Pilots who film people, cars and interiors from close by need a small guarded quadcopter with four 2.5-inch propellers, flown through video goggles. It brushes walls and furniture, lands hard, and must not put a bare blade against a person. Its picture should show sky and subject, not aircraft. Flights are short, so the battery pack is changed often, by hand, on location. Ready to fly, without the action camera, it must stay under the 250 g line at which many countries tighten their rules.

It must take these bought items:
- nose camera 20 mm wide and 21 mm high, M2 hole in each side, 155° lens
- video transmitter 33.5 × 33.5 × 13 mm, M2 holes on a 25.5 mm square, 8 W; its USB socket and card slot stay reachable
- XT30 power connectors and USB-C for setup
- a stripped action camera of 30 g, up to 22 mm thick, on two 3 mm fingers 3.2 mm apart with an M3 bolt

The maker moulds plastics, machines small parts and assembles by hand. Its moulds take at most two side slides, and it can't fill long plastic sections thinner than 1 mm.

| Need | Target or limit |
|---|---|
| Yearly volume | 10,000 |
| Size with pack | at most 175 × 175 × 80 mm |
| Mass with pack | under 250 g |
| Supply | 14.8 V nominal |
| Hover on one pack | 6 minutes |
| Full thrust | 10 N |
| Nose camera tilt | level to at least 30° up, set by hand |
| Knock on any outer corner of the guards | 20 N |
| Landing on one foot | 12 g, about 30 N |
| Shock on the action camera, forward or sideways | 30 g, about 9 N |
| Pack change | no tools, action camera left on |
| Picture | no propeller or guard in view |

## Design

**What 250 g and six minutes leave me**

I start with the energy. At 249 g each rotor lifts 0.61 N. The ideal power through a 63.5 mm disc is T^1.5/√(2ρA) = 0.48/0.087 = 5.5 W, so 22 W for four. If propellers and motors this small turn 30 % of their input into that, they draw 73 W. The video set adds 8 W, which makes 81 W. Six minutes of it is 8.1 Wh, or four 550 mAh cells in series. They weigh 58 g. A fifth more capacity would add 12 g, which the mass limit can't spare.

Full thrust is 2.5 N a rotor, 45 W ideal. I take a motor with a 14 × 4 mm stator wound for 4,150 rpm/V, which gives 2.3 mN m/A. At 10 A it makes 0.023 N m, and at 40,000 rpm that is 96 W on the shaft, about twice the ideal. Hover needs about a quarter of the full torque, 0.006 N m, against 0.0115 at the steady 5 A. Four motors at 10 A draw 40 A. The video set's 0.5 A comes on top, so the control board limits the total to the XT30's 40 A peak; 75C cells give 41 A.

**Four discs, one pack and a square box**

Propellers usually sit on top. Here the pack is 34.6 mm wide and the rotor axes are 39.6 mm off the centreline, so each disc would reach 9 mm over the pack's side. The pack would have to start above the blades, near z 54, and would end near 79, with nothing left of the 80 mm. So the motors hang under a flat plate and the propellers turn beneath them. The pack sits low on top, and the arms lie in the slower inflow.

The transmitter goes in the belly. Laid square, its rounded corners would come 33.5 mm from the rotor axes, exactly where the duct walls must be. Turned 45°, its flat sides face the ducts at 39 mm. The control board is turned the same way above it.

The duct bore is 67 mm, for a tip gap of about 1.75 mm. Axes 79.2 mm apart leave necks of 12.2 mm between the bores, enough for a hollow keel with leads in it and for a strut on each side.

**The plate and what hangs on it**

The plate is 2.5 mm phenolic laminate, routed. Carbon laminate would be much stiffer, but it conducts, and the power board sits 1.5 mm above the plate with aerials close by. Each motor has an arm 5.4 mm wide to the middle and a second one to nose or tail. If the first carried all the thrust, its stress would be 2.5 N × 32 mm / 5.6 mm³ = 14 MPa, which phenolic, good for about 100 MPa, bears easily. Stiffness is the weaker side. With a modulus of about 7 GPa and 11 g of motor and propeller at its end, the inner arm alone would ring near 100 Hz; the second arm raises that. Hover at 18,000 to 20,000 rpm shakes at 300 to 330 Hz, so the rotors may pass through a resonance on the way up. That needs a vibration test. The control board hangs on silicone grommets and the nose camera on silicone bushes.

**Rings that may break**

One moulding for hull and rings would mean stripping the aircraft for every cracked ring. I make two guards, each round two propellers and held by three M2 screws. The shape is symmetrical, so one mould serves both sides. Each guard is a PA6 channel, open below, with 1.1 mm walls. At the corner it is 6 mm high. A 20 N knock there, with the nearest screws 79 mm apart across its line, gives 396 N mm. A rim 4.75 mm wide, with 47 mm⁴, would bear that at 20 MPa. But on free ends, with 2,500 MPa for dry PA6, it would bend in by 20 × 79³/(48 × 2,500 × 47) = 1.7 mm, about the whole tip gap, and damp PA6, at about 1,000 MPa, would bend over 4 mm.

So the rim is 11.6 mm wide at the corner and 5.9 mm along the sides. Up to 13 mm from the corner's middle it has at least 300 mm⁴, and along the sides 82 mm⁴. Damp, it bends in by 20/(6 × 1,000) × ((39.5³ − 26.5³)/300 + 26.5³/82) = 1.2 mm, and the stress stays under 6 MPa.

The body is one PA6 moulding with keel, struts and four feet. A side foot is the worst to land on. Where the strut is 8.6 mm deep, 30 N × 7.6 mm over 30 mm³ of side wall gives 8 MPa. One slide forms the USB opening. The belly cover needs none, because its louvres and windows start in the floor.

**The rotor**

The propeller is bought, in PC, with three blades that thin to 0.7 mm at the tip. Our 1 mm limit would keep blades of our own 1.2 mm thick there and full across most of the chord. I estimate that this would cost 6 to 9 % of hover power. At a 50,000 rpm burst a 0.34 g blade pulls about 160 N on 15 mm² of root, 11 MPa. With bending I estimate 37 MPa, against a yield near 62, so it needs a spin test.

Two M2 screws carry the torque into a turned aluminium bell. Thrust goes up through the bell into the shaft's collar and on to the lower bearing, so it doesn't load the press fit. The steel flux ring has a 0.7 mm wall, which I estimate carries about 1.7 T. Each bell is balanced with putty between its magnets, which is hand work on 40,000 a year.

**A pack that finds its own plug**

An XT30 won't forgive a crooked push. Rails on the pack enter grooves in the top shell at 19 mm of lift, and the plug reaches its well at 7 mm. Two keys then take side loads off the contacts. Two sprung acetal catches hook over the pack's floor, and foam under the tail presses the floor up against them. Squeezing both finger pads draws the hooks back 1.7 mm. The hooks overlap the floor by 1.15 mm.

The action camera's fingers lean forward, so the pivot is 21 mm ahead of the pack. A level camera 22 mm thick leaves 10 mm for the pack to lift past.

**Leads and order of work**

1. Motors, control board and power board go on the bare plate, and the phase wires and pack leads are soldered while everything is open. The phase wires run in sleeves under the arms.
2. Guards, receiver and USB board go into the body, which then meets the plate.
3. The top shell goes down over the plug. It lifts off again without touching the pack leads.
4. Nose camera and accessory mount follow.
5. The transmitter is plugged in outside the belly, since its leads have loops in the keel. Then the cover closes.
6. Propellers go on last, after the senses of rotation are checked.

For a new guard three screws come out, but the belly must also be opened to unplug its video aerial, and the receiver's wire aerial freed from its front channel. A propeller needs two screws.

**Check against the brief**

| Need | Verdict |
|---|---|
| Size | Met: 158 × 158 × 69 mm, of 175 × 175 × 80 |
| Mass | Missed on my estimate. The budget is 249 g, but the pieces with wires add up to about 254 g. A satellite receiver and steel screws would make it 9 g more, so there is no such receiver, and all screws are titanium but four small steel ones and the mount's aluminium bolt. Weigh the first article before selling it as under 250 g. More than 4 g, plus what the grilles add, must still come out, though not of the plate, which has no stiffness to spare. Walls of 1.2 mm can lose only a sixth before our 1 mm limit. Even this may fall short, so the masses must be added up again before moulds are cut |
| Supply | Met: four cells, 14.8 V |
| Hover | Missed until the grilles are worked out. At 254 g, blades of our own would need about 83 W, so 5.9 minutes to an empty pack. The bought blades take 6 % off the rotors' share, which makes 79 W in all, or 6.2 minutes, again to an empty pack. The grilles, by their weight and their drag, the receiver's 0.5 W and the control board's own draw may together take back no more than 2 W of that. With a fifth of the charge left, as lithium cells need, it is only 5 minutes. The buyer must be asked whether the six run to an empty pack; if not, it needs larger cells and as much mass out elsewhere. The rotors' 30 % and the blades' 6 % are both estimates, so a hover must be timed with these propellers and the grilles on |
| Thrust | To be tested on a stand, with the bought propellers and the grilles on |
| Tilt | Met: level to 35°, with a rib at each end. The grip of the bushes is to be tested |
| Guard knock | Strong enough by calculation, under 6 MPa where damp PA6 yields near 40. To be tested with the propellers turning, since a damp rim bends in by 1.2 mm of the 1.75 mm tip gap |
| Landing | Met by calculation, 8 MPa of the same 40 |
| Action camera shock | Strong enough by calculation with the load at the pivot: about 6 MPa in the fingers from the side, 1.5 MPa forward, both far below PA6's 40, and 13 N on each screw into the plate. To be tested with a camera on and its bolt tightened by hand, since the camera's centre lies above the pivot and raises these |
| Pack change | No tools. Hand forces to be tested. With the action camera tilted up more than about 20°, it blocks the pack, so its M3 bolt has a knurled head, to tip it level by hand |
| Picture | Missed at full tilt until the visor is cut back, otherwise to be tested. Seen from the front of the lens, the guards lie about 84° off its axis, outside the 77.5° half angle. With the camera level, a chin 2 mm higher would lie at about 77°, right at the edge of the picture. It is cut low enough to leave the nose's nearest edges at about 79°. At 35° up, the visor's front edge lies at about 72°, inside the half angle, so the visor must be cut back |
| Transmitter sockets | Met, through a window 15 mm wide in the belly cover, which the grilles must leave free |
| Other bought items | Met as drawn: 20 mm camera seat, XT30 pair, USB-C in the tail, 3 mm fingers 3.2 mm apart |
| Volume | Met, once some grooves are shallower, by moulds for the plastics, none with more than two side slides; the balancing labour is not costed. Grooves in body and belly cover leave only 0.8 to 0.9 mm of wall, so they must be made shallower |

The pack has a 60 A fuse but no switch. A switch could cut the power in flight, so the controller warns the pilot instead. The guards shield the blades from the side only; from above or below a finger can still reach them, so the brief's rule on bare blades is missed. Each rotor therefore needs a finger-proof grille over and under it, whose mass and loss of thrust have to be worked out. The model below has neither the grilles, the last cut in mass, the shorter visor nor the shallower grooves, and it can't be released without them.

design.py (build123d, millimetres) builds the pieces and their assembly, and ends with product, the parts list, where each made piece names the folder of its shop programs. Its other words: bodies: what moves as one, the first standing still; joins: how the copies of a body hold; joints: a tree, each at 0 in the pose drawn; after: joints that move first; holds_by: the pair that keeps a setting, or hand, or load; stops: copies that meet at the end of a range; springs: their two ends; cables: drawn only; order: each copy with the way it comes from, and how far; show: about six seconds of the product at work; comes_out: pulls right out; yearly: how many are made in a year; spec: the ratings, loads, sizes and flows of such a product; drives: what moves each axis; tools: tool points with their payload; balances: it walks, flies, swims or balances. Part 1 of 3:

FILE: design.py
"""2.5-inch guarded pusher quadcopter with a clip-in pack. The nose points to -y."""

import functools
import math

from build123d import *


# ---- Layout
MOTOR_XY = 39.6                       # half the spacing of the motors
MOTORS = [(-MOTOR_XY, MOTOR_XY), (-MOTOR_XY, -MOTOR_XY), (MOTOR_XY, MOTOR_XY), (MOTOR_XY, -MOTOR_XY)]
ROTOR_ANGLES = [190, 289, 110, 11]    # where the blade over the screws points
DUCT_R = 33.5                         # 1.75 of tip gap
STACK = 25.5                          # standard stack pattern, M2, set diagonally
STACK_R = STACK / math.sqrt(2)
STACK_HOLES = [(STACK_R, 0), (0, STACK_R), (-STACK_R, 0), (0, -STACK_R)]
CORNER_X, CORNER_Y = 15, 67.7         # screws through cover, plate and body into the guards
WAIST_SCREW_X = 59.3
STRUT_SCREW_X = 28.4
BULKHEAD_SCREW = (8.5, -36)

Z_BELLY, Z_GUARD, Z_WAIST, Z_STEP, Z_RIM = 7.4, 17.5, 19.5, 21, 23.5
Z_WING, Z_PLATE, PLATE_T = 33, 34.5, 2.5
Z_TOP = Z_PLATE + PLATE_T
Z_SEAT = 42.6

WALL, FLANGE, DRAFT = 1.2, 1.3, 0.6
PLAY = 0.2                            # between mouldings
M2, M2_CLEAR, M2_PITCH = 2, 2.2, 0.4
INSERT_D, INSERT_L, BOSS_R = 3, 3, 2.6
TAPPER_D, TAPPER_L, TAPPER_PILOT = 1.7, 5, 1.35

# ---- Guard; corners are (x, y, radius), and profiles (x, z, radius)
GUARD_WALL, GUARD_OUT, GUARD_CORNER = 1.1, 79, 64                          # wide at the corners, so that a knock doesn't reach the blades
GUARD_END_X, GUARD_END_Y, GUARD_TAB_X, GUARD_RELIEF_X = 12.1, 62.7, 56.6, 61.7
GUARD_RIM = [(63, 9.6, 2), (GUARD_OUT, 24.1, 8), (GUARD_OUT, GUARD_CORNER, 8), (GUARD_CORNER, GUARD_OUT, 8), (20.6, GUARD_OUT, 7)]
GUARD_BACK = [(30, GUARD_END_Y), (GUARD_TAB_X, MOTOR_XY)]
GUARD_END = [(GUARD_END_X, 72), (GUARD_END_X, GUARD_END_Y)]
GUARD_MOUTH = [(8, 68.7), (8, GUARD_END_Y)]
GUARD_TOP = [(85, Z_RIM), (48.4, Z_RIM, 18), (22.5, 36.5, 9), (5, 36.5)]
GUARD_SEAT = (20.6, 71.2)             # the body's wing lies inside this corner
GUARD_PAD, GUARD_PAD_Z = [(0, 52), (21.8, 52), (21.8, 72.5), (17, 72.5), (17, 80), (0, 80)], 29.8      # carries the insert
GUARD_RIBS = [(44.3, Z_GUARD), (50, Z_GUARD + 2)]
GUARD_RIB_T = 0.8
GUARD_TOE = [(15.6, 12), (16.2, 12), (19.6, Z_GUARD + 0.3), (15.5, Z_GUARD + 0.3)]
BUMPER_W, BUMPER_GAP, BUMPER_H = 4, 1.5, 0.4

# ---- Body: rows are (z, corners of the right half from nose to tail)
HULL_ROWS = [
    (7, [(4.6, -70.2), (9, -69.8), (11.7, -69.4), (11.7, 71.7), (8.6, 78.6)]),
    (13.3, [(4.6, -72.5), (9, -72), (11.8, -71.5), (11.8, 71.8), (8.7, 78.7)]),
    (27, [(4.6, -77.4), (7.4, -76.8), (11.95, -72.3), (11.95, 71.95), (8.85, 78.85)]),
    (29.5, [(4.6, -78.9), (8.2, -78.9), (12, -73.4), (12, 72), (8.9, 78.9)]),
    (Z_PLATE, [(4.6, -79), (10.6, -79), (12.1, -77.4), (12.1, 72.1), (9, 79)])]
KEEL_LINE = [(MOTOR_XY, Z_BELLY), (61.7, 10.4), (72.5, 13.3), (82, 16)]      # (y, z), both ways
KEEL_R, KEEL_END_X, KEEL_CHAMFER = 35.2, 21, 0.7                           # the duct wall steps back under Z_STEP
KEEL_END = [(57.6, -2), (57.2, 16.5), (51.3, Z_STEP + 1)]
JOWL = [(16, [(9, -71), (11.5, -71), (11.6, -71.3), (11.4, -71.6), (9, -72.4)]), (30, [(9, -71), (11.9, -71.9), (13.3, -73.2), (13.3, -74.6), (9, -77.5)]),
        (Z_PLATE, [(9, -71), (12, -72.1), (13.8, -73.6), (13.8, -76.8), (9.5, -78.8)])]
SCOOP = [(5.9, 64.6), (8.6, 61.7), (22, 61.7), (22, 85), (5.9, 85)]
SCOOP_Z, SCOOP_LEAN = 13.8, 25
TAIL_BEVEL, BEVEL_Z, BEVEL_LEAN = [(7.7, 80.6), (13.2, 72.9), (22, 72.9), (22, 85), (7.7, 85)], 18.6, 34
BAY = [(12.1, -62), (12.1, -52), (6.2, -45.6)]                              # the camera bay overhangs the ducts
BAY_Z = 28.5
WING = [(6.2, 45), (20.3, 57, 4), (20.3, 69), (18.5, 70.9), (6.2, 70.9)]
HORN = [(10, 54), (15.2, 54), (15.2, GUARD_END_Y - PLAY), (10, GUARD_END_Y - PLAY)]
STRUT_END_X, STRUT_STEP_X = GUARD_RELIEF_X - PLAY, GUARD_TAB_X - PLAY
STRUT_UNDER = [(24.3, Z_BELLY), (31.2, Z_GUARD), (STRUT_END_X, Z_GUARD)]
STRUT_TOP = [(STRUT_STEP_X - 0.1, 22), (53, 22.6), (44.8, 26.2), (31.3, Z_PLATE)]
STRUT_BEAMS = [(4.9, [(27, 11.4), (29.4, 11.4), (32.2, 15.5), (53, 15.5)]), (2.4, [(26.6, 11.2), (53, 11.2)])]     # half width and underside of plinth and beam
STRUT_ROOM_X, RIB_T = 55.1, 0.9
SIDE_FOOT_TIP = [(50.8, -5.7), (54.5, -6.7), (54.5, 6.7), (50.8, 5.7)]
SIDE_FOOT_ROOT = [(49.8, -7.3), (56.3, -10.2), (56.3, 10.2), (49.8, 7.3)]
SIDE_FOOT_CORE = [(2.4, [(51.9, -4.8), (53.6, -5.3), (53.6, 5.3), (51.9, 4.8)]), (19, [(51, -6.2), (55, -8.2), (55, 8.2), (51, 6.2)])]
END_FOOT = [(0, [(2, 53.7, 1.2), (3.5, 55.9, 1.4), (1.2, 58.7, 1)]), (11, [(2.7, 43.5, 2), (6.8, 56.6, 2.4), (2.5, 61.6, 1.6)])]
END_FOOT_CORE = [(1.6, [(1.1, 53.8), (2.4, 55.9), (0.6, 57.8)]), (13, [(1.7, 43.8), (5.6, 56.5), (1.7, 60.6)])]
CHIN_NOTCH = [(7.9, 28), (10.9, 33.6), (11, 38)]                            # (x, z)
BIND_WINDOW, BIND_R, BIND_Y, BIND_X = (8, 2.6), 0.6, -69.3, -2.8
CHIN_STRIP_W = 7.6                                                          # a sunk band down the middle of the chin
NOSE_PANEL, PANEL_DEPTH = [(3.4, -68.4), (3.4, -63.5), (1.8, -61.9)], 0.3
AERIAL_SLOT, AERIAL_SLOT_Z = [(10.2, 65), (14, 65), (14, 69), (10.2, 69)], 19
PORT = [(5.6, 16.6), (5.6, 24.3), (2.6, 26.8), (2.6, 31)]                   # (x, z) of the service opening
WIRE_NOTCH_W, WIRE_NOTCH_Z = 4.4, 30.1
SERVICE_SCREW, SERVICE_Z, SMALL_BOSS_R = (7.2, 71), 19.3, 1.9

# ---- Belly cover
BELLY_X, BELLY_Y = 23, 26
LEDGE = (9, 2.8)                                                           # the cover's ends seat on two ledges of the body
VENT = [(3, 10.9), (10.4, 3), (14.3, 3.6), (3.9, 14.3), (3, 13.9)]
LOUVRE_BANKS, LOUVRE_FIRST, LOUVRE_PITCH, LOUVRE_W = [(-45, 5), (135, 6)], 5.4, 3.4, 1.5      # side and count
LOUVRE_IN, LOUVRE_Z, LOUVRE_GROOVE = 17.3, 12.2, 0.4
WINDOW_SIDES, WINDOW_W, WINDOW_AT, WINDOW_IN, WINDOW_Z = (225, 45), 15, 2.5, 17.8, 17
BADGE, BADGE_H = [(1.2, -7.6), (7.2, -1), (12.5, -0.6), (12.5, 0.6), (7.2, 1), (1.2, 7.6)], 0.3
VTX_SIDE, VTX_H, VTX_Z = 33.5, 13, 8.9

# ---- Motor plate
ARM_W, PAD_R, PAD_HOLE, TAB_X = 5.4, 7.2, 5, 30.7
PLATE_MIDDLE = [(11.5, 39.7), (11.5, 21.8), (23.2, 10.8), (TAB_X, 7.3)]
SPINE_END = [(4.7, -46.6), (4.7, -45.3), (6, -45.3)]
PRONG = [(12.4, -50.3), (20.3, -57), (20.3, -69), (18.5, -70.9), (12.4, -70.9)]
TAIL = [(6.2, 45), (20.3, 57), (20.3, 69), (18.5, 70.9), (12.5, 70.9), (8.9, 79)]
TAIL_WINDOW = [(3.5, 48.5), (9.5, 54.5), (9.5, 72), (7, 76.5)]
SPINE_WINDOWS = [(0, -26.7, 9, 9.4), (0, 32.5, 11, 21)]                    # x, y, width and length; they clear the plug's pins and the capacitor
HUB_WINDOW = [(13.5, 3.6), (13.5, 6), (6, 14)]
LEAD_Y, LEAD_HOLE, LEAD_BORE, LEAD_RIM, LEAD_RIM_T = -36.8, 6.5, 4.5, 8.5, 1  # the pack leads' grommet
PLATE_CORNER_R, CSK_D = 1.1, 4.5

# ---- Top shell
DECK = [(6, -45.2), (11.5, -39.7), (11.5, -21.8), (23.2, -10.8), (23.2, 10.8), (11.5, 21.8), (11.5, 39.7), (6.2, 45), (11.9, 50.5), (11.9, 72), (8.9, 79)]
DECK_DRAFT = 2
BULKHEAD = [(Z_SEAT - 1, [(5.7, -44.9), (11.2, -39.5), (11.2, -30.6)]), (51, [(5, -43.4), (10.9, -38.9), (10.9, -31.4)])]
EAR = [(10, -38), (21.5, -38, 2), (23.6, -36, 1), (23.6, -33.5), (26.2, -31.5, 1), (26.2, -9.3), (TAB_X + 0.5, -6.8), (TAB_X + 0.5, 6.8), (23.2, 10.8), (10, 10.8)]
CAP_T = 1.25                                                               # the caps that run down the struts
EAR_HOLE, EAR_HOLE_D = (22.3, -32.3), 2
EAR_SLOT, EAR_SLOT_AT = (1.2, 7), (18, -25.4)
EAR_RIB, EAR_RIB_AT, EAR_RIB_Z = (RIB_T, 12), (19.4, -31), 35.6
FENCE, FENCE_Z = [(24.9, -31), (26, -30), (26, -9.6), (24.9, -9.1)], 41
PLUG_Y, XT30, XT30_PITCH = -24.5, (10.2, 5.2), 5                            # XT30 standard
POST_X, POST_D, POST_H, POST_SHANK, POST_SHANK_L = 7.7, 4.5, 1.5, 3.2, 2     # two broaching nuts in the plate carry the power board, in line with its plug
POST_KNURL = 3.3                                                            # over the teeth of their shanks
POWER_Z, BOARD_T = Z_TOP + POST_H, 1.2

# ---- Pack seat. The pack's nose stands on two feet, and foam under its tail presses its floor up against the barbs between them
PACK_Z, PACK_WALL = Z_SEAT + 1, 1.1
PACK_FLOOR = PACK_Z + PACK_WALL
SEAT_FOOT, SEAT_FOOT_AT = (3, 3), (8.5, -27)
SEAT_PAD, SEAT_PAD_Y = (18, 8, 1.5), 24                                    # squeezed to 1
KEY, KEY_YS, KEY_TOP, KEY_LEAD, KEY_PLAY = (2.4, 4), (-11.5, 32), 46.5, 0.7, 0.1      # two keys take the side loads off the plug
RAIL_X, RAIL_Y, RAIL_W, RAIL_POINT, RAIL_PLAY = 19, 7.3, 1.8, 2, 0.125     # a rail on each side of the pack, under the middle of its lid
GUIDE_BASE, GUIDE_IN, GUIDE_TOP, GUIDE_FLARE = (-5, 13), 17.5, 63, 2.5     # the grooves take the rails 12 before the plug is met

# ---- Pack catches
CATCH_W, CATCH_TRAVEL, CATCH_SLIDE = 6, 1.7, 0.2
POST_IN, POST_OUT, BARB_X, PAD_IN, PAD_OUT = 11.5, 13.5, 14.9, 24.9, 26.3
BAR_TOP, BARB_TOP, BARB_LEAD, PAD_TOP = 39.3, 47.6, (0.5, 0.15), 46
PAD_STOP_Y, BEAD_R = 2, 0.2                                                # two ribs behind the finger pad take the squeeze
SPRING_D, SPRING_WIRE, SPRING_SEAT, SPRING_FREE, SPRING_COILS = 3, 0.35, 3.5, 11.5, 8      # 3.1 N fitted
SPRING_Z = Z_TOP + SPRING_D / 2 + 0.1

# ---- Camera and its surround
PIVOT_Y, PIVOT_Z, TILT, TILT_MAX = -61.5, 40.2, 15, 35
CAMERA_W, CAMERA_H, LENS_FRONT, CAMERA_BACK, LENS_R, GLASS_R = 20, 21, 14.5, 11, 9.4, 8.6
STOP_T = 1                                                                 # ribs in chin and hood that end the tilt
BEZEL = [(6.8, -8.4), (9.7, -5.5), (9.7, 5.5), (6.8, 8.4)]
HOOD_ROWS = [(Z_TOP, [(12.1, -84), (12.1, -52), (6.2, -45.6)]), (44, [(12, -84), (12, -52.1), (6.1, -45.8)]), (45.5, [(11.5, -84), (11.5, -52.4), (5.9, -46.1)]),
             (53.7, [(11.3, -84), (11.3, -56.5), (5.6, -49.5)]), (57.4, [(7.5, -84), (7.5, -62), (4.5, -57)]), (58.1, [(4.6, -84), (4.6, -64), (3, -61.5)])]
HOOD_ROOM = [(Z_TOP - 1, [(10.9, -90), (10.9, -52.5), (5.7, -46.8)]), (43.8, [(10.8, -90), (10.8, -52.6), (5.6, -47)]), (45.3, [(10.4, -90), (10.4, -52.9), (5.4, -47.3)]),
             (53.2, [(10.2, -90), (10.2, -57), (5.1, -50.6)]), (56.3, [(7, -90), (7, -62.3), (4.1, -57.6)]), (56.9, [(4.4, -90), (4.4, -64.2), (2.8, -61.8)])]
HOOD_FRONT = [(-78.6, Z_TOP), (-76, 43.3), (-72, 44.2), (-66.8, 53.7), (-64, 59)]   # (y, z)
VISOR = [(4.9, -71.3, 5), (7.4, -64.5), (7.4, -60)]
BUMPER = [(Z_TOP, [(11, -70.6), (14.9, -70.6), (14.9, -74.2), (13.8, -76.8), (11, -78)]), (42.4, [(11, -70.8), (14.5, -70.8), (14.4, -72.4), (13, -75.2), (11, -76)])]
HOOD_EAR = [(11.5, -70.9), (17.2, -70.9, 1.5), (18, -66.5, 1.5), (16.5, -64.8, 1), (11.5, -64.8)]
BUSH_D, BUSH_RIM, BUSH_T = 4, 6.2, 1.1
SHOULDER_D, SHOULDER_L, TILT_THREAD = 2.5, 3, 3                            # the tilt screw's shoulder sets the flanges' squeeze, 0.25 inside and 0.15 outside

# ---- Accessory mount: the small M3 two-finger pattern of stripped action cameras. It leans forward, clear of the pack
MOUNT_Z, MOUNT_BASE, MOUNT_T = 51, [(5, -43.4), (10.9, -38.7), (10.9, -32), (5, -32)], 1.8
FINGER_T, FINGER_GAP, FINGER_R, FINGER_HOLE, FINGER_Y, FINGER_Z = 3, 3.2, 4.5, 3.2, -51, 64
FINGER_OUT, FINGER_HEEL = FINGER_GAP / 2 + FINGER_T, -34.5
M3, M3_BOLT_L, NUT_AF, NUT_T = 3, 10, 5.5, 1.5

# ---- Pack
PACK = [(13.5, -30), (17.3, -26.2), (17.3, 40.8), (13.5, 44.6)]
PACK_SPLIT, PACK_TOP, PACK_CHAMFER = 63.4, 69, 2                           # the seam lies within 6 of the welding horn
DIRECTOR_H = 0.4                                                           # the energy director on the tray's rim
TONGUE_T, TONGUE_H, TONGUE_PLAY = 1, 1.4, 0.05                             # a tongue in each corner locates the lid
CELL, CELLS, CELL_Y, LINER_Z, FILM_T = (30, 56, 4.3), 4, 9.7, 48, 0.5
CELL_Z, CELL_FRONT = LINER_Z + FILM_T, CELL_Y - CELL[1] / 2
PACK_RIB_T, PACK_RIBS = 1.1, (-17, -6, 5, 16, 27, 36.4)
END_RIB_Y, END_RIB_Z = 38.5, 63
GRIP_RIBS, GRIP_Z = (-24, -21, -18, -15, -12), 53                          # beside the plug
PAD_SIZE, PAD_CORNER_R = (22, 50, 3), 3                                    # squeezed to 2.2; the cells have room to swell 9 %
PLUG_H, PLUG_LEAD, SOCKET_NOSE, SOCKET_H, SOCKET_PINS = 10.7, 0.3, 6, 4.05, 8.05
PLUG_Z = POWER_Z + BOARD_T
SOCKET_Z = PLUG_Z + PLUG_H
WELL_PLAY, WELL_LEAD, WELL_WALL = 0.3, 0.8, 1.1
BALANCE, BALANCE_Y = (12, 3.4, 6), 41.2
# The pack board floats in two slots with its socket; it stands on the plug's well, and two ribs of the lid hold it down
PACK_BOARD_X, PACK_BOARD_Z, PACK_BOARD_FACE = 15.6, (51, 65.5), PLUG_Y + XT30[1] / 2
PACK_BOARD_Y, PACK_BOARD_MIDDLE, BOARD_SLOT_X, LID_RIB_X = PACK_BOARD_FACE + BOARD_T, sum(PACK_BOARD_Z) / 2, 14.4, 5
TAB_AT, TAB_SLOT = 10.5, (7, 1)
TAB_ZS = [CELL_Z + (k + 0.5) * CELL[2] for k in range(CELLS)]              # the lowest tabs pass under the board, the others through slots
TAB_FOLDS = {1: (1, 1, -1, -1), -1: (1, -1, 1, -1)}                        # on each side, up or down onto a land of the outer face
CUSHION = (13, 14, 2.5)                                                    # foam between the board and the barrier on the cells' ends, squeezed to 1.9

# ---- Motor 1404
BASE_D, BASE_T, BASE_CHAMFER, MOTOR_PCD, BASE_VENT_D, BASE_VENT_R = 15, 2.5, 0.5, 9, 2.5, 5.2      # four open vents leave four legs
COLLAR_D, TUBE_D, TUBE_END, TUBE_BORE = 6.8, 6.2, -8.6, 4.2
BEARING_ID, BEARING_OD, BEARING_W, BEARING_SPLIT = 2, 5, 2.5, 3.4           # MR52ZZ
SEAT_D = BEARING_OD + 0.02                                                  # a slip fit with retaining compound: a press would pinch so thin a ring
BEARING_Z = [-BEARING_W, TUBE_END]
STATOR_D, STATOR_H, STATOR_TOP, TEETH, TOOTH_W, YOKE_D = 14, 4, -4.3, 9, 1.3, 8
COIL_IN, COIL_OUT, COIL_T = 4.5, 6.3, 0.8
BELL_D, RING_ID, RING_TOP, RING_END, BOND = 17, 15.6, -4, -9.6, 0.04        # the ring's wall carries the magnets' flux below its knee
MAGNETS, MAGNET_R, MAGNET_ARC, MAGNET_H = 12, 7.2, 23, 4.5
COMB_W, COMB_H, COMB_FIRST = 0.8, 0.6, MAGNET_ARC / 2 + 180 / MAGNETS        # teeth on the bell's spigot space the magnets
SPIGOT_ID, RIM_END, SPOKE_END, HUB_D, HUB_TOP, PROP_SEAT = 14.6, -10.3, -10.9, 8.4, -9, -11.5
SPOKES, SLOT_R, SLOT_W, SLOT_ARC = 6, 5.8, 2.4, 24
SHAFT_TOP, SHAFT_END, SHAFT_PRESS, PROP_BORE = 1.5, -15.2, 0.024, 1.5       # the seat is 2 H7/u6 in the bell
JOURNAL_D = BEARING_ID - 0.01                                               # ground to slide through both bearings, whose bores run to 0.008 under size
SHAFT_COLLAR_D = 2.8                                                        # it stops the press, and bears on the lower bearing
PROP_NOSE_D, POST_HOLE, LEAD_IN = PROP_BORE - 0.04, 1.4, 0.15
CLIP_D, CLIP_OD, CLIP_T, CLIP_GROOVE = 1.5, 4, 0.4, 0.45                    # DIN 6799
SHIM_D, SHIM_T = 3, 0.2                                                     # keeps the clip off the bearing's shield and outer ring; picked to take up the end float

# ---- Propeller 2525; z = 0 is its seat. Rows: radius, leading and trailing edge, blade angle, thickness
PROP_HUB_D, PROP_HUB_H, PROP_SCREWS, PROP_POST_D, PROP_POST_H, BLADES = 9.2, 4.6, 5, 1.2, 1.2, 3
BLADE_ROWS = [(2.5, 3, -3.6, 8, 3), (7, 4, -4.6, 20, 1.9), (11.5, 5.2, -6.2, 27, 1.4), (17, 5.4, -6.1, 29, 1), (24, 5, -5.3, 23, 0.85), (32, 4.05, -4.05, 18, 0.7)]
BLADE_Z, BLADE_CAMBER, TRAILING_EDGE = -2.4, 0.025, 0.3
ROOT_R = 0.5                                                               # each blade thickens toward the hub and is blended into it
EDGE_SHARE = 0.2                                                           # of the chord, for the nose and for the tail; between them the blade stays full
TIP_X, TIP_W, TIP_R = 31.65, 9.6, 2.5

# ---- Electronics
STANDOFF_AF, STANDOFF_L = 3.5, 8
STANDOFF_Z = VTX_Z + VTX_H
WASHER = (2.2, 5, 0.3)                                                     # ISO 7089
SPACER = (2.05, 3, 4)                                                      # inside each grommet, so that the stack screw clamps solid
GROMMET_D, GROMMET_NECK, GROMMET_LOW, GROMMET_SQUEEZE = 5.4, 4, 1, 0.15
SPACER_Z = STANDOFF_Z + STANDOFF_L + WASHER[2]
CONTROL_Z = SPACER_Z + GROMMET_LOW
CONTROL_SIDE, CONTROL_CUT = 39, 4.6
PHASE_U, PHASE_V = 17.8, (2.2, -1.8, -5.8)                                 # motor pads: toward their motor, and across
HEADER_U, HEADER_V = 14.2, 7.2                                             # one JST SH header under each of three sides
BATTERY_PAD, INLET_PAD, SERVICE_HEADER_Y = (-17.6, -13.4), (3, -29.7), 67.6
POWER_BOARD = (19.8, -32.2, -17.8)                                         # width, front and rear edge
SERVICE_BOARD = [(9.9, 64.8), (9.9, 72.6), (8.6, 74.3), (5.3, 74.3), (5.3, 78.3)]
USB_C, USB_MOUTH = (8.94, 7.35, 3.26), 78.9                                 # USB Type-C receptacle
RECEIVER, RECEIVER_Y = (16, 10, 2.6), -65.3
CAPACITOR_D, CAPACITOR_L, CAPACITOR_Y, TONGUE_END = 8, 12, 25.5, 36.5        # the can is bonded on a tongue of the control board
LEAD_D, LEAD_PITCH, LEAD_HOLE_Y = 0.6, 3.5, 23.6
VTX_SOCKETS = {"aerial": (5.5, 12), "camera": (5.5, -12), "loom": (-9.1, 5.4)}
VTX_SOCKET_H = 1

# ---- Wiring
SLEEVE, SLEEVE_WALL, SLEEVE_FROM, SLEEVE_TO = (4.4, 2.6), 0.3, 25.5, 45      # under each arm, measured from the middle
PHASE_D, PHASE_PITCH, MAIN_D, LOOM_D, COAX_D, DIPOLE_D = 0.9, 1.05, 1.6, 0.9, 1.1, 0.6
DIPOLE_TIP, DIPOLE_AT = (4.5, 0.6, 0.6), (37.3, 19)                        # x and z in the guard's channel
AERIAL, AERIAL_AT, AERIAL_SLANT = (18, 4, 0.6), (32, 25.8), 35             # video dipoles, crossed, in the guards' rear channels
LOOP_R = 3.4                                                               # service loops in the keel let the transmitter come 35 out of the belly


# ======== Shape helpers
def paired(half):
    """A right half outline and its mirror image about x = 0."""
    return [*half, *[(-p[0], *p[1:]) for p in reversed(half)]]


def flipped(points, sx=1, sy=1):
    return [(sx * p[0], sy * p[1], *p[2:]) for p in points]


def grown(points, grow):
    """The corners of an outline after its sides have moved outward by grow."""
    n = len(points)
    turn = math.copysign(1, sum(points[i - 1][0] * points[i][1] - points[i][0] * points[i - 1][1] for i in range(n)))
    out = []
    for i, p in enumerate(points):
        here = Vector(p[:2])
        a, b = (here - Vector(points[i - 1][:2])).normalized(), (Vector(points[(i + 1) % n][:2]) - here).normalized()
        corner = here + Vector(a.Y + b.Y, -a.X - b.X) * (turn * grow / (1 + a.dot(b)))
        radius = p[2] + grow * turn * math.copysign(1, a.cross(b).Z) if len(p) > 2 else 0
        out.append((corner.X, corner.Y, max(radius, 0.1)) if len(p) > 2 else (corner.X, corner.Y))
    return out


def outline(points, z=0):
    """A closed wire at height z; a corner with a third number is rounded."""
    stops = []
    for i, p in enumerate(points):
        here = Vector(p[0], p[1], z)
        a, b = ((Vector(q[0], q[1], z) - here).normalized() for q in (points[i - 1], points[(i + 1) % len(points)]))
        half, radius = math.radians(a.get_angle(b)) / 2, p[2] if len(p) > 2 else 0
        run = radius / math.tan(half)
        stops.append((here + a * run, here + (a + b).normalized() * (radius / math.sin(half) - radius) if radius else None, here + b * run))
    edges = []
    for (start, middle, end), (following, _, _) in zip(stops, stops[1:] + stops[:1]):
        edges += [Edge.make_three_point_arc(start, middle, end)] if middle else []
        edges.append(Edge.make_line(end, following))
    return Wire(edges)


def faceted(rows):
    """A solid of flat facets through rows of (z, corners)."""
    rings = [[Vector(p[0], p[1], z) for p in corners] for z, corners in rows]
    patches = [rings[0], rings[-1]]
    for low, high in zip(rings, rings[1:]):
        for i in range(len(low)):
            a, b, c, d = low[i - 1], low[i], high[i], high[i - 1]
            if abs((b - a).cross(c - a).normalized().dot(d - a)) < 1e-7:
                patches.append([a, b, c, d])
            else:
                patches += [[a, b, c], [a, c, d]] if a.X + b.X > 0 else [[a, b, d], [b, c, d]]
    return Solid(Shell([Face(Wire.make_polygon(p)) for p in patches])).fix().clean()


def symmetric(rows, grow=0, lift=0):
    """A faceted solid from the right halves of its rows."""
    return faceted([(z + lift, grown(paired(half), grow)) for z, half in rows])


def tapered(points, z0, z1, angle=0.0, grow=0.0, at=None):
    """An outline drawn from z0 to z1. Its sides lean outward by angle on the way up, and are true to size at height at."""
    slope, at = math.tan(math.radians(angle)), z0 if at is None else at
    rows = [(z, grown(points, grow + slope * (z - at))) for z in (z0, z1)]
    if all(len(p) == 2 for p in points):
        return faceted(rows)
    if not angle:
        return Solid.extrude(Face(outline(rows[0][1], z0)), (0, 0, z1 - z0))
    return Solid.make_loft([outline(corners, z) for z, corners in rows], ruled=True)


def rectangle(x, y, width, length):
    return [(x - width / 2, y - length / 2), (x + width / 2, y - length / 2), (x + width / 2, y + length / 2), (x - width / 2, y + length / 2)]


def along_y(profile, y0=-100, y1=100):
    """An (x, z) profile drawn from y0 to y1."""
    return Solid.extrude(Plane.XZ.offset(-y0) * Face(outline(profile)), (0, y1 - y0, 0))


def along_x(profile, x0=-100, x1=100):
    """A (y, z) profile drawn from x0 to x1."""
    return Solid.extrude(Plane.YZ.offset(x0) * Face(outline(profile)), (x1 - x0, 0, 0))


def post(x, y, radius, z0, z1, angle=0.0, at=None, seam=0):
    """An upright round; its side leans outward by angle on the way up."""
    slope, at = math.tan(math.radians(angle)), z0 if at is None else at
    place = Plane((x, y, z0), x_dir=Vector(1, 0, 0).rotate(Axis.Z, seam), z_dir=(0, 0, 1))
    if not angle:
        return Solid.make_cylinder(radius, z1 - z0, place)
    return Solid.make_cone(radius + slope * (z0 - at), radius + slope * (z1 - at), z1 - z0, place)


def turned(profile):
    """An (r, z) profile revolved about z."""
    return Solid.revolve(Plane.XZ * Face(outline(profile)), 360, Axis.Z)


SIDES = (1, -1)
QUARTERS = [(sx, sy) for sx in SIDES for sy in SIDES]


# ======== Guard: a channel, open below, round the two propellers of one side
def guard_plan(end):
    half = [*GUARD_RIM, *end, *GUARD_BACK]
    return [*half, *reversed(flipped(half, sy=-1))]


def guard_bores(radius):
    return [post(MOTOR_XY, sy * MOTOR_XY, radius, 5, 45, DRAFT, at=Z_GUARD, seam=-sy * 135) for sy in SIDES]


def guard_under(drop=0):
    """All that lies under the guard's sloping top, lowered by drop."""
    return along_y([(GUARD_TOP[-1][0], 0), (GUARD_TOP[0][0], 0), *[(p[0], p[1] - drop, *p[2:]) for p in GUARD_TOP]])


@functools.cache
def guard_room():
    """The channel and the relief for the strut's end."""
    with BuildPart() as room:
        add(tapered(guard_plan(GUARD_MOUTH), Z_GUARD - 1, 40, -DRAFT, -GUARD_WALL, at=Z_GUARD))
        add(guard_under(WALL), mode=Mode.INTERSECT)
        add(guard_bores(DUCT_R + GUARD_WALL), mode=Mode.SUBTRACT)
        for sy in SIDES:
            add(tapered(flipped(GUARD_PAD, sy=sy), GUARD_PAD_Z, 41, DRAFT), mode=Mode.SUBTRACT)
            for y, z in GUARD_RIBS:
                add(tapered(rectangle(GUARD_OUT, sy * y, 20, GUARD_RIB_T), z, 30, DRAFT), mode=Mode.SUBTRACT)
        add(tapered(rectangle(WAIST_SCREW_X, 0, 12, 2 * BOSS_R), Z_WAIST, 30, DRAFT), mode=Mode.SUBTRACT)
        add(tapered(rectangle(GUARD_RELIEF_X - 5, 0, 10, 32), Z_GUARD - 1, Z_WAIST))
    return room.part


def guard_toe(sy):
    """The duct wall's end drops to meet the keel."""
    with BuildPart() as toe:
        add(post(MOTOR_XY, sy * MOTOR_XY, DUCT_R + GUARD_WALL, 10, Z_GUARD, DRAFT, at=Z_GUARD))
        add(post(MOTOR_XY, sy * MOTOR_XY, DUCT_R, 10, Z_GUARD, -DRAFT, at=Z_GUARD), mode=Mode.SUBTRACT)
        add(along_y(GUARD_TOE, *sorted((sy * MOTOR_XY, sy * GUARD_OUT))), mode=Mode.INTERSECT)
    return toe.part


@functools.cache
def make_guard():
    with BuildPart() as guard:
        add(tapered(guard_plan(GUARD_END), Z_GUARD, 40, -DRAFT))
        corner = (GUARD_OUT + GUARD_CORNER) / math.sqrt(2)
        for sy, side in QUARTERS:                                         # two bumper pads on each outer corner
            pad = rectangle(corner, side * (BUMPER_W + BUMPER_GAP) / 2, 2 * BUMPER_H, BUMPER_W)
            add(tapered(pad, Z_GUARD, 30, -DRAFT).rotate(Axis.Z, sy * 45))
        add(guard_under(), mode=Mode.INTERSECT)
        add(guard_bores(DUCT_R), mode=Mode.SUBTRACT)
        add(guard_room(), mode=Mode.SUBTRACT)
        for sy in SIDES:
            add(tapered(flipped([(0, 50), (GUARD_SEAT[0], 50), GUARD_SEAT, (0, GUARD_SEAT[1])], sy=sy), Z_WING, 41, DRAFT), mode=Mode.SUBTRACT)
            add(post(CORNER_X, sy * CORNER_Y, INSERT_D / 2, GUARD_PAD_Z - 1, Z_WING + 1), mode=Mode.SUBTRACT)
            add(guard_toe(sy))
        add(post(WAIST_SCREW_X, 0, INSERT_D / 2, Z_WAIST - 1, Z_RIM + 1), mode=Mode.SUBTRACT)
    return guard.part


# ======== Hull: the tub between the four ducts, from which body and belly cover are cut
def ducts(radius, z1=45):
    return [post(x, y, radius, -1, z1, -DRAFT, at=Z_STEP, seam=math.degrees(math.atan2(y, x))) for x, y in MOTORS]


def keel_steps(inset):
    """Under Z_STEP the duct walls stand back along belly and keel."""
    limit = tapered(rectangle(0, 0, 2 * (KEEL_END_X + inset), 4 * MOTOR_XY), -4, 30, -DRAFT, at=Z_STEP) & along_x(grown(paired(KEEL_END), inset))
    return [duct & limit for duct in ducts(KEEL_R + inset, Z_STEP + inset)]


def over_keel(lift):
    line = [(y, z + lift) for y, z in KEEL_LINE]
    return along_x(paired([*line, (KEEL_LINE[-1][0], 60)]))


def scoops(inset):
    """The keel narrows toward both ends, and the tail's lower corners are bevelled."""
    bevels = [tapered(flipped(TAIL_BEVEL, side), 12, BEVEL_Z + inset, -BEVEL_LEAN, 1.2 * inset, at=BEVEL_Z) for side in SIDES]
    return [tapered(flipped(SCOOP, sx, sy), 6, SCOOP_Z + inset, -SCOOP_LEAN, 0.8 * inset, at=SCOOP_Z + inset) for sx, sy in QUARTERS] + bevels


def strut_profile():
    end = [(STRUT_END_X + 0.02, Z_WAIST), (STRUT_STEP_X, Z_WAIST)]
    return paired([*STRUT_UNDER, *end, *STRUT_TOP])


@functools.cache
def hull():
    with BuildPart() as outer:
        add(symmetric(HULL_ROWS))
        add([tapered(flipped(HORN, sx, sy), 7, Z_PLATE, DRAFT, at=Z_GUARD) for sx, sy in QUARTERS])
        add(over_keel(0), mode=Mode.INTERSECT)
        add(scoops(0), mode=Mode.SUBTRACT)
        add(along_y(strut_profile(), -MOTOR_XY, MOTOR_XY))
        add(ducts(DUCT_R), mode=Mode.SUBTRACT)
        add(keel_steps(0), mode=Mode.SUBTRACT)
    return outer.part


@functools.cache
def hull_room():
    rows = [*HULL_ROWS, (Z_TOP + 2, HULL_ROWS[-1][1])]
    with BuildPart() as room:
        add(symmetric(rows, -WALL))
        floor = [(x - WALL / 2, z + WALL) for x, z in STRUT_UNDER[:2]]
        add(along_y(paired([*floor, (STRUT_ROOM_X, Z_GUARD + WALL), (STRUT_ROOM_X + 0.2, Z_TOP + 2)]), -MOTOR_XY, MOTOR_XY))
        add(over_keel(WALL), mode=Mode.INTERSECT)
        add(scoops(WALL), mode=Mode.SUBTRACT)
        add(ducts(DUCT_R + WALL), mode=Mode.SUBTRACT)
        add(keel_steps(WALL), mode=Mode.SUBTRACT)
    return room.part


def belly_opening(grow=0.0):
    return tapered(rectangle(0, 0, 2 * BELLY_X, 2 * BELLY_Y), 0, Z_STEP, -DRAFT, grow, at=Z_BELLY)


def belly_ledges(top):
    return [tapered(rectangle(0, side * BELLY_Y, *LEDGE), Z_BELLY + WALL, top) for side in SIDES]


# ======== Body
def strut_beams(sx, inset):
    """Under each strut a plinth and a beam run from the belly to the foot; with an inset, their hollows."""
    beams = []
    for half, under in STRUT_BEAMS:
        profile = [(sx * (x - inset / 2), z + inset) for x, z in under]
        top = Z_GUARD + 0.5 + inset
        side = along_y([*profile, (profile[-1][0] + sx * 0.3, top), (profile[0][0] - sx * 0.3, top)])
        beams.append(side & tapered(rectangle(0, 0, 200, 2 * (half - inset)), 5, 25, DRAFT, at=under[-1][1]))
    return beams


@functools.cache
def body_room():
    """All that the body's core forms: tub, camera bay, the insides of the feet and the notches in the rim."""
    with BuildPart() as room:
        add(hull_room())
        add(tapered(paired(BAY), BAY_Z + WALL, Z_TOP + 2, DRAFT, -WALL - 0.05, at=Z_PLATE))
        for side in SIDES:
            add(symmetric([(z, flipped(half, sy=side)) for z, half in END_FOOT_CORE]))
            add(faceted([(z, flipped(corners, side)) for z, corners in SIDE_FOOT_CORE]))
            add(strut_beams(side, WALL))
            add(tapered(rectangle(side * STRUT_SCREW_X, 0, RIB_T, 20), 10, Z_PLATE - 4, -DRAFT, at=Z_PLATE - 4), mode=Mode.SUBTRACT)
            add(post(side * STRUT_SCREW_X, 0, BOSS_R, 10, Z_PLATE, -DRAFT, at=Z_PLATE, seam=30), mode=Mode.SUBTRACT)
            add(post(side * STRUT_SCREW_X, 0, INSERT_D / 2, Z_PLATE - INSERT_L, Z_TOP))
            add(post(side * STRUT_SCREW_X, 0, 1.15, 13.8, Z_TOP, DRAFT))
            add(post(side * SERVICE_SCREW[0], SERVICE_SCREW[1], SMALL_BOSS_R, SCOOP_Z, SERVICE_Z, -DRAFT), mode=Mode.SUBTRACT)
            add(post(side * SERVICE_SCREW[0], SERVICE_SCREW[1], TAPPER_PILOT / 2, SCOOP_Z + 1, SERVICE_Z + 1))
        add(along_y(paired(CHIN_NOTCH), -85, -74))
        low = PIVOT_Z - LENS_R                                            # the lens rests on this rib when it looks level
        add(along_x([(-77.8, 27.6), (-76.2, low), (-73.6, low), (-73.3, 16), (-78, 16)]) & tapered(rectangle(0, -75, STOP_T, 10), 15, 32, -DRAFT, at=low), mode=Mode.SUBTRACT)
        add(belly_ledges(Z_BELLY + 2 * WALL), mode=Mode.SUBTRACT)
        for angle in range(45, 360, 90):                                  # the phase wires pass under the arms
            add(tapered(rectangle(MOTOR_XY * math.sqrt(2) - DUCT_R, 0, 6, WIRE_NOTCH_W), WIRE_NOTCH_Z, Z_TOP, 2).rotate(Axis.Z, angle))
    return room.part


def body_underside_cuts():
    """Openings that the body's cavity forms."""
    slots = [tapered(flipped(AERIAL_SLOT, sx, sy), 10, AERIAL_SLOT_Z, -DRAFT) for sx, sy in QUARTERS]
    window = tapered([(*corner, BIND_R) for corner in rectangle(0, BIND_Y, *BIND_WINDOW)], 8, SCOOP_Z + 1, -DRAFT)
    panel = tapered(paired(NOSE_PANEL), 8, 14) - over_keel(PANEL_DEPTH)
    return [belly_opening(PLAY / 2) - belly_ledges(Z_STEP + 1), window, panel, *slots]


def service_port():
    return along_y(paired(PORT), 76, 95)


def tail_strip():
    """A shallow recess runs from the service opening to the rim."""
    half, top = PORT[-1]
    return tapered(rectangle(0, HULL_ROWS[-1][1][-1][1] - PANEL_DEPTH + 2, 2 * half, 4), top, Z_TOP, DRAFT)


def chin_strip():
    face = [(half[0][1], z) for z, half in HULL_ROWS[1:4]]
    floor = [(face[0][0] - 0.1, face[0][1]), *[(y + PANEL_DEPTH, z) for y, z in face[1:]], (face[2][0] + PANEL_DEPTH, face[2][1] + 0.5)]
    return along_x([*floor, (-85, floor[-1][1]), (-85, floor[0][1])], -CHIN_STRIP_W / 2, CHIN_STRIP_W / 2)


def keel_chamfers():
    """The keel's edges are bevelled along each duct: level beside the belly, and then up its slope."""
    (y0, z0), (y1, z1) = KEEL_LINE[:2]
    cone = post(0, 0, KEEL_R + KEEL_CHAMFER, -0.2, 1, -45, at=0)
    cones = [Pos(MOTOR_XY, y0, z0) * Rot(slope, 0, 0) * cone for slope in (0, math.degrees(math.atan2(z1 - z0, y1 - y0)))]
    cuts = [cut & tapered(rectangle(7, (BELLY_Y + KEEL_END[0][0]) / 2, 12, KEEL_END[0][0] - BELLY_Y - 0.1), 5, 15) for cut in cones]
    return [piece.rotate(Axis.Z, angle) for cut in cuts for piece in (cut, cut.mirror(Plane.YZ)) for angle in (0, 180)]


@functools.cache
def make_body():
    with BuildPart() as body:
        add(hull())
        add(tapered(paired(BAY), BAY_Z, Z_PLATE, DRAFT, -0.05, at=Z_PLATE))
        add(tapered(paired([*HULL_ROWS[-1][1][:3], *BAY[1:]]), Z_PLATE, Z_TOP))                # the cradle rises between the plate's prongs
        add(tapered(rectangle(0, BAY[2][1], 2 * (SPINE_END[0][0] + PLAY), 4), Z_PLATE, Z_TOP + 1), mode=Mode.SUBTRACT)
        for side in SIDES:
            add(tapered(paired(flipped(WING, sy=side)), Z_WING, Z_PLATE))
            add(Solid.make_loft([outline(paired(flipped(half, sy=side)), z) for z, half in END_FOOT], ruled=True))
            add(faceted([(0, flipped(SIDE_FOOT_TIP, side)), (Z_GUARD, flipped(SIDE_FOOT_ROOT, side))]))
            add(strut_beams(side, 0))
            add(faceted([(z, flipped(corners, side)) for z, corners in [*JOWL, (Z_TOP, JOWL[-1][1])]]))
        add([chin_strip(), *keel_chamfers()], mode=Mode.SUBTRACT)
        add(body_room(), mode=Mode.SUBTRACT)
        add(body_underside_cuts(), mode=Mode.SUBTRACT)
        add([service_port(), tail_strip()], mode=Mode.SUBTRACT)
        for side in SIDES:
            add(post(side * WAIST_SCREW_X, 0, M2_CLEAR / 2, Z_GUARD - 1, Z_RIM), mode=Mode.SUBTRACT)
        add([post(sx * CORNER_X, sy * CORNER_Y, M2_CLEAR / 2, Z_WING - 1, Z_TOP) for sx, sy in QUARTERS], mode=Mode.SUBTRACT)
    return body.part


# ======== Belly cover: vents in the floor, louvres on two sides, a window for the transmitter's sockets on the other two
def side_cut(angle, at, width, inner, top):
    return tapered(rectangle(inner + 4, at, 8, width), 6, top, -DRAFT, at=Z_BELLY).rotate(Axis.Z, angle)


def belly_openings():
    vents = [tapered(flipped(VENT, sx, sy), 6, VTX_Z + 1) for sx, sy in QUARTERS]
    louvres = [side_cut(angle, LOUVRE_FIRST - k * LOUVRE_PITCH, LOUVRE_W, LOUVRE_IN, LOUVRE_Z) for angle, count in LOUVRE_BANKS for k in range(count)]
    return [*vents, *louvres, *[side_cut(angle, WINDOW_AT, WINDOW_W, WINDOW_IN, WINDOW_Z) for angle in WINDOW_SIDES]]


def belly_flutes():
    """Louvres and windows run on up the wall as shallow flutes."""
    depth = post(MOTOR_XY * math.sqrt(2), 0, KEEL_R + LOUVRE_GROOVE, 6, Z_STEP + 1, -DRAFT, at=Z_STEP)
    places = [(angle, LOUVRE_FIRST - k * LOUVRE_PITCH) for angle, count in LOUVRE_BANKS for k in range(count)]
    places += [(angle, WINDOW_AT + (k - 1.5) * LOUVRE_PITCH) for angle in WINDOW_SIDES for k in range(4)]
    return [(side_cut(0, at, LOUVRE_W - 0.2, LOUVRE_IN, Z_STEP + 1) & depth).rotate(Axis.Z, angle) for angle, at in places]


@functools.cache
def make_belly_cover():
    with BuildPart() as cover:
        add(hull())
        add(belly_opening(-PLAY / 2), mode=Mode.INTERSECT)
        add(hull_room(), mode=Mode.SUBTRACT)
        add(tapered(paired(BADGE), Z_BELLY - BADGE_H, Z_BELLY + 0.1, 30))
        add([post(x, y, 2.4, Z_BELLY + 1, VTX_Z) for x, y in STACK_HOLES])            # pads under the transmitter
        add(belly_openings(), mode=Mode.SUBTRACT)
        add(belly_flutes(), mode=Mode.SUBTRACT)
        add([post(x, y, M2_CLEAR / 2, 6, VTX_Z + 1) for x, y in STACK_HOLES], mode=Mode.SUBTRACT)
    return cover.part


# ======== Motor plate: an arm from each motor to the middle, and a brace to nose or tail
def motor_screws():
    reach = MOTOR_PCD / 2
    return [(x + dx, y + dy) for x, y in MOTORS for dx, dy in ((reach, 0), (0, reach), (-reach, 0), (0, -reach))]


def plate_holes():
    """Clearance holes for M2; those of the stack are countersunk."""
    return [*motor_screws(), *[(sx * CORNER_X, sy * CORNER_Y) for sx, sy in QUARTERS], *STACK_HOLES,
            *[(side * STRUT_SCREW_X, 0) for side in SIDES], *[(side * BULKHEAD_SCREW[0], BULKHEAD_SCREW[1]) for side in SIDES]]


@functools.cache
def plate_sketch():
    with BuildSketch() as plan:
        add(Face(outline(paired([*SPINE_END, *flipped(PLATE_MIDDLE, sy=-1), *reversed(PLATE_MIDDLE), *TAIL]))))
        add([Face(outline(flipped(PRONG, side))) for side in SIDES])
        for x, y in MOTORS:
            with Locations((x, y)):
                Circle(PAD_R)
                inward = math.degrees(math.atan2(-y, -x))
                for angle, length in ((inward, 38), (-inward, 33)):
                    Rectangle(length, ARM_W, rotation=angle, align=(Align.MIN, Align.CENTER))
        add(Face(outline(paired(TAIL_WINDOW))), mode=Mode.SUBTRACT)
        add([Face(outline(rectangle(*window))) for window in SPINE_WINDOWS], mode=Mode.SUBTRACT)
        add([Face(outline(paired(flipped(HUB_WINDOW, sy=side)))) for side in SIDES], mode=Mode.SUBTRACT)
    return plan.sketch


def inside_corners(face):
    """Corners that a round cutter can't reach."""
    probes = [Vector(0.05, 0, 0).rotate(Axis.Z, a + 3) for a in range(0, 360, 15)]
    return [v for v in face.vertices() if sum(face.is_inside(Vector(v) + p) for p in probes) > len(probes) / 2 + 1]


@functools.cache
def make_motor_plate():
    with BuildPart() as plate:
        with BuildSketch() as plan:
            add(plate_sketch())
            fillet(inside_corners(plan.face()), PLATE_CORNER_R)
            with Locations(*MOTORS):
                Circle(PAD_HOLE / 2, mode=Mode.SUBTRACT)
            with Locations(*plate_holes()):
                Circle(M2_CLEAR / 2, mode=Mode.SUBTRACT)
            with Locations((0, LEAD_Y)):
                Circle(LEAD_HOLE / 2, mode=Mode.SUBTRACT)
            with Locations(*POWER_HOLES):
                Circle(POST_SHANK / 2, mode=Mode.SUBTRACT)
        extrude(amount=PLATE_T, dir=(0, 0, 1))
        with Locations(*[(x, y, PLATE_T) for x, y in STACK_HOLES]):
            CounterSinkHole(M2_CLEAR / 2, CSK_D / 2, counter_sink_angle=90)
    return plate.part

# ======== Top shell: pack seat, bulkhead and tail cover in one moulding
def blister_room(rows):
    """The inside of a raised part of the shell."""
    last = len(rows) - 1
    return [(z - (WALL if k == last else 1 if k == 0 else 0.4), grown(corners, -WALL)) for k, (z, corners) in enumerate(rows)]


def bulkhead():
    return [(z, paired(half)) for z, half in BULKHEAD]


@functools.cache
def shell_room():
    ceiling = Z_SEAT - WALL
    with BuildPart() as room:
        add(tapered(paired(DECK), Z_TOP - 1, ceiling, -DECK_DRAFT, -WALL, at=Z_TOP))
        add(faceted(blister_room(bulkhead())))
        for side in SIDES:
            x, y = side * BULKHEAD_SCREW[0], BULKHEAD_SCREW[1]
            add(post(x, y, BOSS_R, Z_TOP, MOUNT_Z, DRAFT), mode=Mode.SUBTRACT)
            add(post(x, y, INSERT_D / 2, Z_TOP - 1, Z_TOP + INSERT_L))
            add(post(x, y, M2_CLEAR / 2, Z_TOP, MOUNT_Z - INSERT_L, -DRAFT, at=MOUNT_Z))
            # the spring's tunnel and seat, and the catch's guide ribs
            tunnel_end = POST_IN - CATCH_TRAVEL - PLAY
            add(tapered(flipped(rectangle((SPRING_SEAT - 1 + tunnel_end) / 2, 0, tunnel_end - SPRING_SEAT + 1, SPRING_D + 2.2), side), Z_TOP, Z_SEAT, DRAFT, at=SPRING_Z), mode=Mode.SUBTRACT)
            add(tapered(flipped(rectangle(SPRING_SEAT + 4, 0, 8, SPRING_D + 0.4), side), Z_TOP - 1, Z_TOP + SPRING_D + 0.4, -DRAFT, at=SPRING_Z))
            for sy in SIDES:
                add(tapered(flipped(rectangle(14, CATCH_W / 2 + PLAY + 0.5, 5, 0.9), side, sy), Z_TOP, Z_SEAT, DRAFT), mode=Mode.SUBTRACT)
            add(tapered(flipped(rectangle(PAD_OUT + PLAY - 3.5, 0, 7, CATCH_W + 2 * PLAY), side), Z_TOP - 1, BAR_TOP + PLAY))
    return room.part


def cap_underside():
    return [*[(x, z + 0.05) for x, z in STRUT_TOP], (TAB_X + PLAY, Z_PLATE + 0.05)]


def strut_cap(side):
    """A skin that steps off the plate's tab and closes the strut."""
    top = [(TAB_X + PLAY, Z_TOP + FLANGE), (TAB_X + 1.4, Z_TOP + FLANGE), (TAB_X + 1.5, Z_PLATE + 0.8), *[(x, z + CAP_T) for x, z in STRUT_TOP[-2::-1]]]
    with BuildPart() as cap:
        add(along_y(flipped([*top, *cap_underside()], side), -15, 15))
        add([post(side * MOTOR_XY, sy * MOTOR_XY, DUCT_R, 15, 45, DRAFT, at=Z_WING, seam=sy * 90) for sy in SIDES], mode=Mode.SUBTRACT)
    return cap.part


def rail_outline(side):
    return rectangle(side * (RAIL_X - 1.3), RAIL_Y, 2.6, RAIL_W)


def pack_guide(side):
    """A fin with a groove for the pack's rail; its mouth is flared both ways."""
    foot, half, mouth = Z_SEAT - 0.5, RAIL_W / 2 + RAIL_PLAY + WALL, GUIDE_TOP - GUIDE_FLARE
    with BuildPart() as guide:
        add(tapered(rectangle(side * (RAIL_X + WALL / 2), RAIL_Y, WALL + 0.2, 40), foot, GUIDE_TOP, -DRAFT, at=GUIDE_TOP))
        add(along_x([(GUIDE_BASE[0], foot), (GUIDE_BASE[1], foot), (RAIL_Y + half + 0.6, GUIDE_TOP), (RAIL_Y - half - 0.6, GUIDE_TOP)]), mode=Mode.INTERSECT)
        add(tapered(rectangle(side * (GUIDE_IN + 1), RAIL_Y, 2, 2 * half), foot, GUIDE_TOP, -DRAFT, at=GUIDE_TOP))
        add(tapered(rail_outline(side), foot - 1, GUIDE_TOP + 1, DRAFT, RAIL_PLAY, at=PACK_SPLIT), mode=Mode.SUBTRACT)
        add(tapered(rail_outline(side), mouth, GUIDE_TOP + 1, 17), mode=Mode.SUBTRACT)
        add(along_y(flipped([(GUIDE_IN - 0.4, mouth - 1), (RAIL_X - 0.2, GUIDE_TOP + 0.5), (GUIDE_IN - 0.4, GUIDE_TOP + 0.5)], side)), mode=Mode.SUBTRACT)
    return guide.part


def seat_key(y):
    corners = rectangle(0, y, *KEY)
    return faceted([(Z_SEAT - 0.5, grown(corners, 0.02)), (KEY_TOP - 2 * KEY_LEAD, grown(corners, -0.02)), (KEY_TOP, grown(corners, -KEY_LEAD))])


@functools.cache
def make_top_shell():
    with BuildPart() as shell:
        add(tapered(paired(DECK), Z_TOP, Z_SEAT, -DECK_DRAFT))
        add(faceted(bulkhead()))
        add(tapered(paired(TAIL), Z_TOP, Z_TOP + FLANGE))
        for side in SIDES:
            add(tapered(flipped(EAR, side), Z_TOP, Z_TOP + FLANGE))
            add(strut_cap(side))
            add(tapered(flipped(FENCE, side), Z_TOP + 1, FENCE_Z))
            add(pack_guide(side))
            add(tapered(flipped(rectangle(*EAR_RIB_AT, *EAR_RIB), side), EAR_RIB_Z, Z_TOP + 0.5, DRAFT))
            add(tapered(rectangle(side * SEAT_FOOT_AT[0], SEAT_FOOT_AT[1], *SEAT_FOOT), Z_SEAT - 0.5, PACK_Z, -DECK_DRAFT))
            add([tapered(rectangle(side * (PAD_IN - CATCH_TRAVEL - 1.7), sy * PAD_STOP_Y, 3.4, RIB_T), Z_TOP + 1, PAD_TOP) for sy in SIDES])
        add([seat_key(y) for y in KEY_YS])
        add(shell_room(), mode=Mode.SUBTRACT)
        add(tapered(rectangle(0, PLUG_Y, *XT30), Z_SEAT - 2, Z_SEAT + 1, grow=PLAY), mode=Mode.SUBTRACT)
        for side in SIDES:
            slot_in = POST_IN - CATCH_TRAVEL - PLAY
            add(tapered(flipped(rectangle((slot_in + POST_OUT) / 2, 0, POST_OUT - slot_in, CATCH_W + 2 * PLAY), side), Z_SEAT - 2, Z_SEAT + 1), mode=Mode.SUBTRACT)
            add(tapered(flipped(rectangle(*EAR_SLOT_AT, *EAR_SLOT), side), Z_TOP - 1, Z_SEAT), mode=Mode.SUBTRACT)
            for x, y, d in ((*EAR_HOLE, EAR_HOLE_D), (STRUT_SCREW_X, 0, M2_CLEAR), (CORNER_X, CORNER_Y, M2_CLEAR)):
                add(post(side * x, y, d / 2, Z_TOP - 1, Z_SEAT), mode=Mode.SUBTRACT)
            add(post(side * BULKHEAD_SCREW[0], BULKHEAD_SCREW[1], INSERT_D / 2, MOUNT_Z - INSERT_L, MOUNT_Z + 1), mode=Mode.SUBTRACT)
    return shell.part


@functools.cache
def make_catch():
    """A slider: barb with a lead-in ramp, bar, guide rib and ribbed finger pad. The pack lifts it until the rib bears on the deck."""
    low, high, tip = Z_TOP + CATCH_SLIDE, Z_SEAT - WALL, PACK_FLOOR + BARB_LEAD[1]
    profile = [(POST_IN, low), (PAD_OUT, low), (PAD_OUT, PAD_TOP, 0.5), (PAD_IN, PAD_TOP, 0.5), (PAD_IN, BAR_TOP), (17, BAR_TOP), (17, high), (15, high), (15, BAR_TOP),
               (POST_OUT, BAR_TOP), (POST_OUT, PACK_FLOOR), (BARB_X - BARB_LEAD[0], PACK_FLOOR), (BARB_X, tip), (BARB_X, tip + 0.3), (POST_OUT - 0.2, BARB_TOP), (POST_IN, BARB_TOP)]
    with BuildPart() as catch:
        add(along_y(profile, -CATCH_W / 2, CATCH_W / 2))
        with Locations(*[(PAD_OUT, 0, PAD_TOP - 1.4 * k) for k in (1, 2, 3)]):
            Cylinder(BEAD_R, CATCH_W, rotation=(90, 0, 0))
    return catch.part


def make_catch_spring():
    with BuildPart() as spring:
        with BuildSketch():
            Circle(SPRING_D / 2)
            Circle(SPRING_D / 2 - SPRING_WIRE, mode=Mode.SUBTRACT)
        extrude(amount=POST_IN - SPRING_SEAT)
    return spring.part


# ======== Camera surround, isolators and accessory mount
def pin_along_x(y, z, radius, x0, x1):
    return Solid.make_cylinder(radius, x1 - x0, Plane((x0, y, z), z_dir=(1, 0, 0)))


@functools.cache
def make_camera_surround():
    with BuildPart() as surround:
        add(symmetric(HOOD_ROWS))
        behind = along_x([*HOOD_FRONT, (-40, HOOD_FRONT[-1][1]), (-40, Z_TOP)])
        add(behind + tapered(paired(VISOR), 54, 60, -5), mode=Mode.INTERSECT)
        add([tapered(flipped(HOOD_EAR, side), Z_TOP, Z_TOP + FLANGE) for side in SIDES])
        add([faceted([(z, flipped(corners, side)) for z, corners in BUMPER]) for side in SIDES])
        add(symmetric(HOOD_ROOM), mode=Mode.SUBTRACT)
        rim = [Vector(PIVOT_Y, PIVOT_Z) + Vector(-reach, LENS_R).rotate(Axis.Z, -TILT_MAX) for reach in (LENS_FRONT + 1.5, LENS_FRONT - 2)]
        add(along_x([(rim[0].X, rim[0].Y), (rim[1].X, rim[1].Y), (rim[1].X + 1, rim[1].Y), (rim[1].X + 1.2, 57.3), (rim[0].X, 57.3)], -STOP_T / 2, STOP_T / 2))   # the lens meets this rib at full tilt
        add(pin_along_x(PIVOT_Y, PIVOT_Z, BUSH_D / 2, -20, 20), mode=Mode.SUBTRACT)
        add([post(side * CORNER_X, -CORNER_Y, M2_CLEAR / 2, Z_TOP - 1, Z_SEAT) for side in SIDES], mode=Mode.SUBTRACT)
    return surround.part


@functools.cache
def make_isolator():
    """A silicone top-hat bush; a pair grips each cheek."""
    with BuildPart() as bush:
        add(turned([(SHOULDER_D / 2, 0), (BUSH_RIM / 2, 0), (BUSH_RIM / 2, BUSH_T), (BUSH_D / 2, BUSH_T), (BUSH_D / 2, SHOULDER_L / 2), (SHOULDER_D / 2, SHOULDER_L / 2)]))
    return bush.part


def finger_profile():
    """From the foot's front edge up round the pivot and down to the heel, drawn right across."""
    pivot, toe, heel = Vector(FINGER_Y, FINGER_Z), Vector(MOUNT_BASE[0][1], MOUNT_Z), Vector(FINGER_HEEL + MOUNT_T, MOUNT_Z)
    under, over = (pivot + (p - pivot).normalized().rotate(Axis.Z, way * math.degrees(math.acos(FINGER_R / (p - pivot).length))) * FINGER_R for p, way in ((toe, -1), (heel, 1)))
    with BuildPart() as profile:
        with BuildSketch(Plane.YZ):
            with BuildLine():
                Polyline(under, toe, heel, over)
                ThreePointArc(over, pivot + Vector(-FINGER_R, 0), under)
            make_face()
        extrude(amount=50, both=True)
    return profile.part


def nut_pocket(depth):
    """The hexagon in the left finger, and on outward by depth."""
    with BuildPart() as pocket:
        with BuildSketch(Plane((FINGER_OUT - NUT_T, FINGER_Y, FINGER_Z), x_dir=(0, 1, 0), z_dir=(1, 0, 0))):
            RegularPolygon((NUT_AF + 0.1) / 2, 6, major_radius=False)
        extrude(amount=NUT_T + depth)
    return pocket.part
